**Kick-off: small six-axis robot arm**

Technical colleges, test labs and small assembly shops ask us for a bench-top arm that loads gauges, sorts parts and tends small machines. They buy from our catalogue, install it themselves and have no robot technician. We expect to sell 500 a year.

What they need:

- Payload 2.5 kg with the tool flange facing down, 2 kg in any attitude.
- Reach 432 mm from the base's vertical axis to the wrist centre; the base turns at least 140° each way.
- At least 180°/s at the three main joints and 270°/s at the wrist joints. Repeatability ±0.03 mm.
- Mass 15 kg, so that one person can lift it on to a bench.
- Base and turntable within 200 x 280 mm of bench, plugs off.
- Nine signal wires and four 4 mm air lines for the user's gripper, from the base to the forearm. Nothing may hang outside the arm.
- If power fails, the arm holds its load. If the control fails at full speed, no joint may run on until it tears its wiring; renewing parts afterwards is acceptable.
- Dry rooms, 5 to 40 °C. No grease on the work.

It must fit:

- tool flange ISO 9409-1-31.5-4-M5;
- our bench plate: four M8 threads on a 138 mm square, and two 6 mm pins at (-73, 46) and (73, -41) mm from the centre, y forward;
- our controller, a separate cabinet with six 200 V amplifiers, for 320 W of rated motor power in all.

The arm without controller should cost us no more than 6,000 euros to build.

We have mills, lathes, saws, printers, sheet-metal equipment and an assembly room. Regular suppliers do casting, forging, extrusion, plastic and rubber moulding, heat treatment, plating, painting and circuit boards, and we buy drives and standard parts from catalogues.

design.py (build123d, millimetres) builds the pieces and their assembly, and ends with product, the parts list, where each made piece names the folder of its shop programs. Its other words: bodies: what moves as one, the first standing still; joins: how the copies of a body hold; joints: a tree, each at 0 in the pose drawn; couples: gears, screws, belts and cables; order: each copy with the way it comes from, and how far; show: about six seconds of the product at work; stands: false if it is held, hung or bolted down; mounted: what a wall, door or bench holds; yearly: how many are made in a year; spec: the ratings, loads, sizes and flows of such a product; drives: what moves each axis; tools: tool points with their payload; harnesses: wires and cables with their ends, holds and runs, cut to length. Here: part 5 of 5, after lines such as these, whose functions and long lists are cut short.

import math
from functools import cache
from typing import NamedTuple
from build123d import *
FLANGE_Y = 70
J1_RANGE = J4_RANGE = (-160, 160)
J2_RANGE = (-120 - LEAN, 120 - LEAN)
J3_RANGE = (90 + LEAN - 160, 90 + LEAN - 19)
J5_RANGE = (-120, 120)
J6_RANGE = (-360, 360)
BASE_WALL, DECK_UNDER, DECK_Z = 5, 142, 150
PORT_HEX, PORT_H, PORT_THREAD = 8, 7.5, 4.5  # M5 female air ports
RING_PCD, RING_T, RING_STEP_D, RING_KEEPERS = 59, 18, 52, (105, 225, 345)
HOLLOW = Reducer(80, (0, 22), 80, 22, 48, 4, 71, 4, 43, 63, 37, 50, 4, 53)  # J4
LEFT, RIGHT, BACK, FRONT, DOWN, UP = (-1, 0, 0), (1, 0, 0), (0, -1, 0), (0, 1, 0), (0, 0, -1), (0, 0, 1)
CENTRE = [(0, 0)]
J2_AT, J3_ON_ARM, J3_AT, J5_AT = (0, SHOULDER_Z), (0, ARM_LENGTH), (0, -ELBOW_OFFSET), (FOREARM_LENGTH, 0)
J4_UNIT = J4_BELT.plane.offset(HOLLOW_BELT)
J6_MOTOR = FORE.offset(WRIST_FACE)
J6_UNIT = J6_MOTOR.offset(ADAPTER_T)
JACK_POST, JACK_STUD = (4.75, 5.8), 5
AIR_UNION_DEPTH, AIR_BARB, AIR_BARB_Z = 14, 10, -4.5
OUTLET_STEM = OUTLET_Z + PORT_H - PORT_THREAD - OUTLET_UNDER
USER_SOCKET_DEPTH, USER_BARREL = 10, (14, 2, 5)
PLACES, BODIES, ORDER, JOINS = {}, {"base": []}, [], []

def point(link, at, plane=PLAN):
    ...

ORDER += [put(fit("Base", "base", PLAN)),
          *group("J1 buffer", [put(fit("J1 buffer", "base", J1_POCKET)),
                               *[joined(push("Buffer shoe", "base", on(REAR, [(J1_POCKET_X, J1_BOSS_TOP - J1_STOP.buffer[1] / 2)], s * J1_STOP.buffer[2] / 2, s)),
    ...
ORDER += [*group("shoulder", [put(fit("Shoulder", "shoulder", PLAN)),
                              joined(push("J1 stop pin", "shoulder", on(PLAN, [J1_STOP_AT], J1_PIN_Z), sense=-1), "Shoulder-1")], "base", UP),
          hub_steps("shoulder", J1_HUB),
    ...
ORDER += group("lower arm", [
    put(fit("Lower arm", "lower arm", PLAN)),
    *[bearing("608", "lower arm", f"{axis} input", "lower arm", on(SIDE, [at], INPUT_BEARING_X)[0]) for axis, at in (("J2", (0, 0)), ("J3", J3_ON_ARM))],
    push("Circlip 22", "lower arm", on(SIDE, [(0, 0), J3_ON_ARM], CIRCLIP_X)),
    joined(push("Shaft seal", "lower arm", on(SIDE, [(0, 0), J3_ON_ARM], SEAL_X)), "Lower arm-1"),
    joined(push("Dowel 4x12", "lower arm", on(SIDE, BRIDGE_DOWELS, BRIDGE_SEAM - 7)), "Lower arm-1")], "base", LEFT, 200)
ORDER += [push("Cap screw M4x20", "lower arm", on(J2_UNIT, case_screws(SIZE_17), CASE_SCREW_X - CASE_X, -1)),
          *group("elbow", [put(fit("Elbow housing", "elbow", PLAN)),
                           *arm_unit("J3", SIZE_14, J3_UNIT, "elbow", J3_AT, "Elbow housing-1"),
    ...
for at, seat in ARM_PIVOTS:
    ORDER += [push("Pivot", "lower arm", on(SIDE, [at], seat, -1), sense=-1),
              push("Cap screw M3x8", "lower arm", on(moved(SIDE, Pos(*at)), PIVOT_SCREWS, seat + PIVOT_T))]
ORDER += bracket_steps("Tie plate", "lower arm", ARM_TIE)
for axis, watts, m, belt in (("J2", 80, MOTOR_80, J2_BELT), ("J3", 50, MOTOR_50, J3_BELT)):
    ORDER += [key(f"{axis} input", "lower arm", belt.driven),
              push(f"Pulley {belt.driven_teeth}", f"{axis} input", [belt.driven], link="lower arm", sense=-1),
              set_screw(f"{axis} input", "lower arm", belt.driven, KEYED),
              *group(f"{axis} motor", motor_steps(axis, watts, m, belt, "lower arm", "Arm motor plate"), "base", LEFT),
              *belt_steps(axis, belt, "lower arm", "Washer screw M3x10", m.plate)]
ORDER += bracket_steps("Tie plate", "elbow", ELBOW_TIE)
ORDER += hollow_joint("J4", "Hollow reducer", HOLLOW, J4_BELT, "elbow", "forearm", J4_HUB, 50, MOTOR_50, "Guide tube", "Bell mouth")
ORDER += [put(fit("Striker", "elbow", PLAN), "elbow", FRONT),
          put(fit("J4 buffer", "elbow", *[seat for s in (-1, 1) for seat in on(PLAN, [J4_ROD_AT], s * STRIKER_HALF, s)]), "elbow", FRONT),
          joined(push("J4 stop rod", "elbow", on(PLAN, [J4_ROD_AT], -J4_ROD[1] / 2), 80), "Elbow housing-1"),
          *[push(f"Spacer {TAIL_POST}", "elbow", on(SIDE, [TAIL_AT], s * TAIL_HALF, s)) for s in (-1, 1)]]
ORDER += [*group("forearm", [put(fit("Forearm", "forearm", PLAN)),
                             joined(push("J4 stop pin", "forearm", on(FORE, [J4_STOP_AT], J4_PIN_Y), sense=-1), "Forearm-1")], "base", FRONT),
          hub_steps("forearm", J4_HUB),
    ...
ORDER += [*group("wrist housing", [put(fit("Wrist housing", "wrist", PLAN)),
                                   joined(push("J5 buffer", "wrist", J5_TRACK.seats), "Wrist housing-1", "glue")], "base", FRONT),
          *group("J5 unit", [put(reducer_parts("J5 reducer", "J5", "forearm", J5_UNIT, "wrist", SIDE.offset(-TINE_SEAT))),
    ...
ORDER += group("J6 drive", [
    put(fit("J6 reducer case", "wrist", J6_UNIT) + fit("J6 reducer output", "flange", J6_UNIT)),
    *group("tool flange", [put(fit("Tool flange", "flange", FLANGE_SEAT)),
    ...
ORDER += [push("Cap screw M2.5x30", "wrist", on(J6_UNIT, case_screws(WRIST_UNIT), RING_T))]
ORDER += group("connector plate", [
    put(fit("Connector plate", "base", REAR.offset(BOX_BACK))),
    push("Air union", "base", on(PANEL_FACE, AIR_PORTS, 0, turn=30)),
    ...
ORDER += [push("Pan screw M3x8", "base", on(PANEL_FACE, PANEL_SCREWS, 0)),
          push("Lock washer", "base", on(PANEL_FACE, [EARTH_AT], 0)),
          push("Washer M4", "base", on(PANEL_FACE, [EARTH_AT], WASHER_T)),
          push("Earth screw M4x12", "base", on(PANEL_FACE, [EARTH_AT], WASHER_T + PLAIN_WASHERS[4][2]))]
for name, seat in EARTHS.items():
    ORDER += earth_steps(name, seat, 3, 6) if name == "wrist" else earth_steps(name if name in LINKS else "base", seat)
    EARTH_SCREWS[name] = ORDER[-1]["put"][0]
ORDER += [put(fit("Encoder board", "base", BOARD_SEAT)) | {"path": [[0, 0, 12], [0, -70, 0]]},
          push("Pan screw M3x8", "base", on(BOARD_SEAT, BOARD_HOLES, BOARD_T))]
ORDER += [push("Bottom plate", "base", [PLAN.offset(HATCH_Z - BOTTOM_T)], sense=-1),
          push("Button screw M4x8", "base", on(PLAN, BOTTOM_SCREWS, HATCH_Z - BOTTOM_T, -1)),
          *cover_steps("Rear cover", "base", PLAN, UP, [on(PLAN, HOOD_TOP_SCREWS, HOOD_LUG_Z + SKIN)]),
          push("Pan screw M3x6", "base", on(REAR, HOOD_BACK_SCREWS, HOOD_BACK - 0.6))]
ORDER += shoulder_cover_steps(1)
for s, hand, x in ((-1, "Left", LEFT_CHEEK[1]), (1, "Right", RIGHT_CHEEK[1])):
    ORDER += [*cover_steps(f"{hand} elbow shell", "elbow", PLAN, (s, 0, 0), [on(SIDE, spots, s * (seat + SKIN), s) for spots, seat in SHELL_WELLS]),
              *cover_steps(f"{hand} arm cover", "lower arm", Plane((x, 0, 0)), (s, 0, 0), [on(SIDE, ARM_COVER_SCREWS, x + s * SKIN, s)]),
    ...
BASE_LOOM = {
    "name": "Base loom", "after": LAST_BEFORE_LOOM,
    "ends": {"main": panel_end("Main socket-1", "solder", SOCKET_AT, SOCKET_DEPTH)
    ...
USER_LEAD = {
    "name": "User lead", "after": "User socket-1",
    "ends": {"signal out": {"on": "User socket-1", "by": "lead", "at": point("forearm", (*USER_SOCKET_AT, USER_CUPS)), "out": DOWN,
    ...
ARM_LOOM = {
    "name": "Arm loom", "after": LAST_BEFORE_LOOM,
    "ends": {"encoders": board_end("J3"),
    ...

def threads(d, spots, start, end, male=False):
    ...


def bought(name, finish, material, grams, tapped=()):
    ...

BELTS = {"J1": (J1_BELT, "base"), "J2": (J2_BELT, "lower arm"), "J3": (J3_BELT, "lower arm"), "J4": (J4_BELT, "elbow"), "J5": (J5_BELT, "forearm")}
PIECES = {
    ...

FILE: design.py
    "Signal cap": bought("push-on dust cap for a 9-way D-sub", "grey plastic", "LDPE", 0.4),
    "Jack post": bought("D-sub jack post, 4-40 UNC female, M3 stud", "chrome", "brass", 0.9, threads(3, CENTRE, 0, -JACK_STUD, True)),
    "User socket": bought("circular panel connector, 9 sockets, M12 x 1 mounting thread, with 600 V leads", "chrome", "brass", 14,
                          threads(12, CENTRE, 0, -USER_SOCKET_DEPTH, True) + threads(USER_BARREL[0], CENTRE, *USER_BARREL[1:], True)),
    "Dust cap": bought("screw-on dust cap for a circular connector, M14 x 1", "chrome", "brass", 5,
                       threads(USER_BARREL[0], CENTRE, 0, USER_BARREL[2] - USER_BARREL[1])),
    "Air union": bought("bulkhead push-in fitting for 4 mm tube, M8", "chrome", "brass", 9, threads(8, CENTRE, 0, -AIR_UNION_DEPTH, True)),
    "Air outlet": bought("bulkhead barb elbow fitting for 4 mm tube, M5", "chrome", "brass", 5, threads(5, CENTRE, 0, OUTLET_STEM, True)),
    "Air port": bought("miniature pneumatic coupling, M5 female at both ends", "chrome", "brass", 2.2, threads(5, CENTRE, 0, PORT_H)),
}


def hinge(name, base, body, at, axis, limits=None):
    return {"name": name, "type": "hinge", "on": base, "moves": body, "at": at, "axis": list(axis)} | ({"range": list(limits)} if limits else {})


def copy_on(body, piece):
    return next(name for name in BODIES[body] if piece in name)


JOINTS = [hinge("J1", "base", "shoulder", [0, 0, DECK_Z + HOLLOW.body], UP, J1_RANGE),
          hinge("J2", "shoulder", "lower arm", point("lower arm", (0, 0, 0)), RIGHT, J2_RANGE),
          hinge("J3", "lower arm", "elbow", point("elbow", (0, *J3_AT)), RIGHT, J3_RANGE),
          hinge("J4", "elbow", "forearm", point("elbow", (0, 0, HOLLOW.body), J4_UNIT), FRONT, J4_RANGE),
          hinge("J5", "forearm", "wrist", point("wrist", (0, 0, 0)), RIGHT, J5_RANGE),
          hinge("J6", "wrist", "flange", point("wrist", (0, 0, RING_T), J6_UNIT), FRONT, J6_RANGE),
          hinge("J6 rotor", "wrist", "J6 rotor", point("wrist", (0, 0, 0), J6_MOTOR), FRONT)]
# The ranges are the controller's; J1 to J5 have stops just beyond them, and the controller keeps the wrist off the base.
# A wave generator turns against its cup; at J2 the case is on the moving link, which turns the sign round.
RATIOS = {"J1": -50, "J2": 120, "J3": -80, "J4": -50, "J5": -80}
COUPLES = [{"follows": "J6 rotor", "drive": "J6", "ratio": -80, "between": ["J6 reducer wave generator-1", "J6 reducer output-1"], "unit": True}]
for joint, (axis, (belt, body)) in zip(JOINTS[:5], BELTS.items()):
    generator = copy_on(f"{axis} input", "wave generator")
    JOINTS += [hinge(f"{axis} input", body, f"{axis} input", point(body, (0, 0, 0), belt.plane), joint["axis"]),
               hinge(f"{axis} rotor", body, f"{axis} rotor", point(body, (0, 0, 0), belt.motor), joint["axis"])]
    COUPLES += [{"follows": f"{axis} input", "drive": axis, "ratio": RATIOS[axis], "between": [generator, generator.replace("wave generator", "output")], "unit": True},
                {"follows": f"{axis} rotor", "drive": f"{axis} input", "ratio": belt.driven_teeth / belt.motor_teeth, "belt": f"{axis} belt-1",
                 "between": [copy_on(f"{axis} rotor", "Pulley"), copy_on(f"{axis} input", "Pulley")]}]

# rated: (motor's torque x belt - drag at the reducer's input) x ratio x 0.87; peak: the amplifier's limit, which the reducer bears repeatedly
# The drags of J1 to J6 are 0.28, 0.075, 0.055, 0.19, 0.025 and 0.04 N m, estimates that include the lip seals.
# Stretched out level with 2.5 kg, J2 holds 33.4 N m and J3 13.5; the controller lowers acceleration with payload and reach.
DRIVES = [{"joint": axis, "by": [(rotor := copy_on(f"{axis} rotor", "W rotor")).replace("rotor", "stator"), rotor],
           "rated": rated, "peak": peak, "speed": speed, "brake": True}
          for axis, rated, peak, speed in (("J1", 14.9, 34, 270), ("J2", 35, 70, 202.5), ("J3", 14, 30, 270),
                                           ("J4", 5.6, 15, 324), ("J5", 4.8, 10, 324), ("J6", 3.8, 15, 324))]

product = {
    "name": "Small six-axis robot arm",
    "yearly": 500,
    "pieces": PIECES,
    "bodies": BODIES,
    "joins": JOINS,
    "joints": JOINTS,
    "couples": COUPLES,
    "drives": DRIVES,
    "tools": [{"on": "Tool flange-1", "at": point("wrist", (0, FLANGE_Y, 0)), "payload_kg": 2.5}],  # flange down; 2 kg in any attitude
    "harnesses": [USER_LEAD, BASE_LOOM, ARM_LOOM],
    "order": ORDER,
    "show": [{"move": {"J1": 80, "J2": -75, "J3": 45, "J5": -60}, "seconds": 1.2},
             {"move": {"J2": -95, "J3": 48, "J5": -43}, "seconds": 0.5},
             {"move": {"J2": -75, "J3": 45, "J5": -60}, "seconds": 0.5},
             {"move": {"J1": 0, "J2": -35, "J3": 55, "J4": 120, "J5": 60, "J6": 180}, "seconds": 1.2},
             {"move": {"J1": -90, "J2": -75, "J3": 45, "J4": 0, "J5": -60, "J6": -90}, "seconds": 1.3},
             {"move": {"J2": -95, "J3": 48, "J5": -43}, "seconds": 0.5},
             {"move": {"J1": 0, "J2": 0, "J3": 0, "J5": 0, "J6": 0}, "seconds": 1.2}],
    "stands": False,
    "mounted": ["Base-1"],
    "spec": {"grams": 15000, "volts": 200, "watts": 320, "mates": [["Tool flange-1", "PCD 31.5"]]},
}
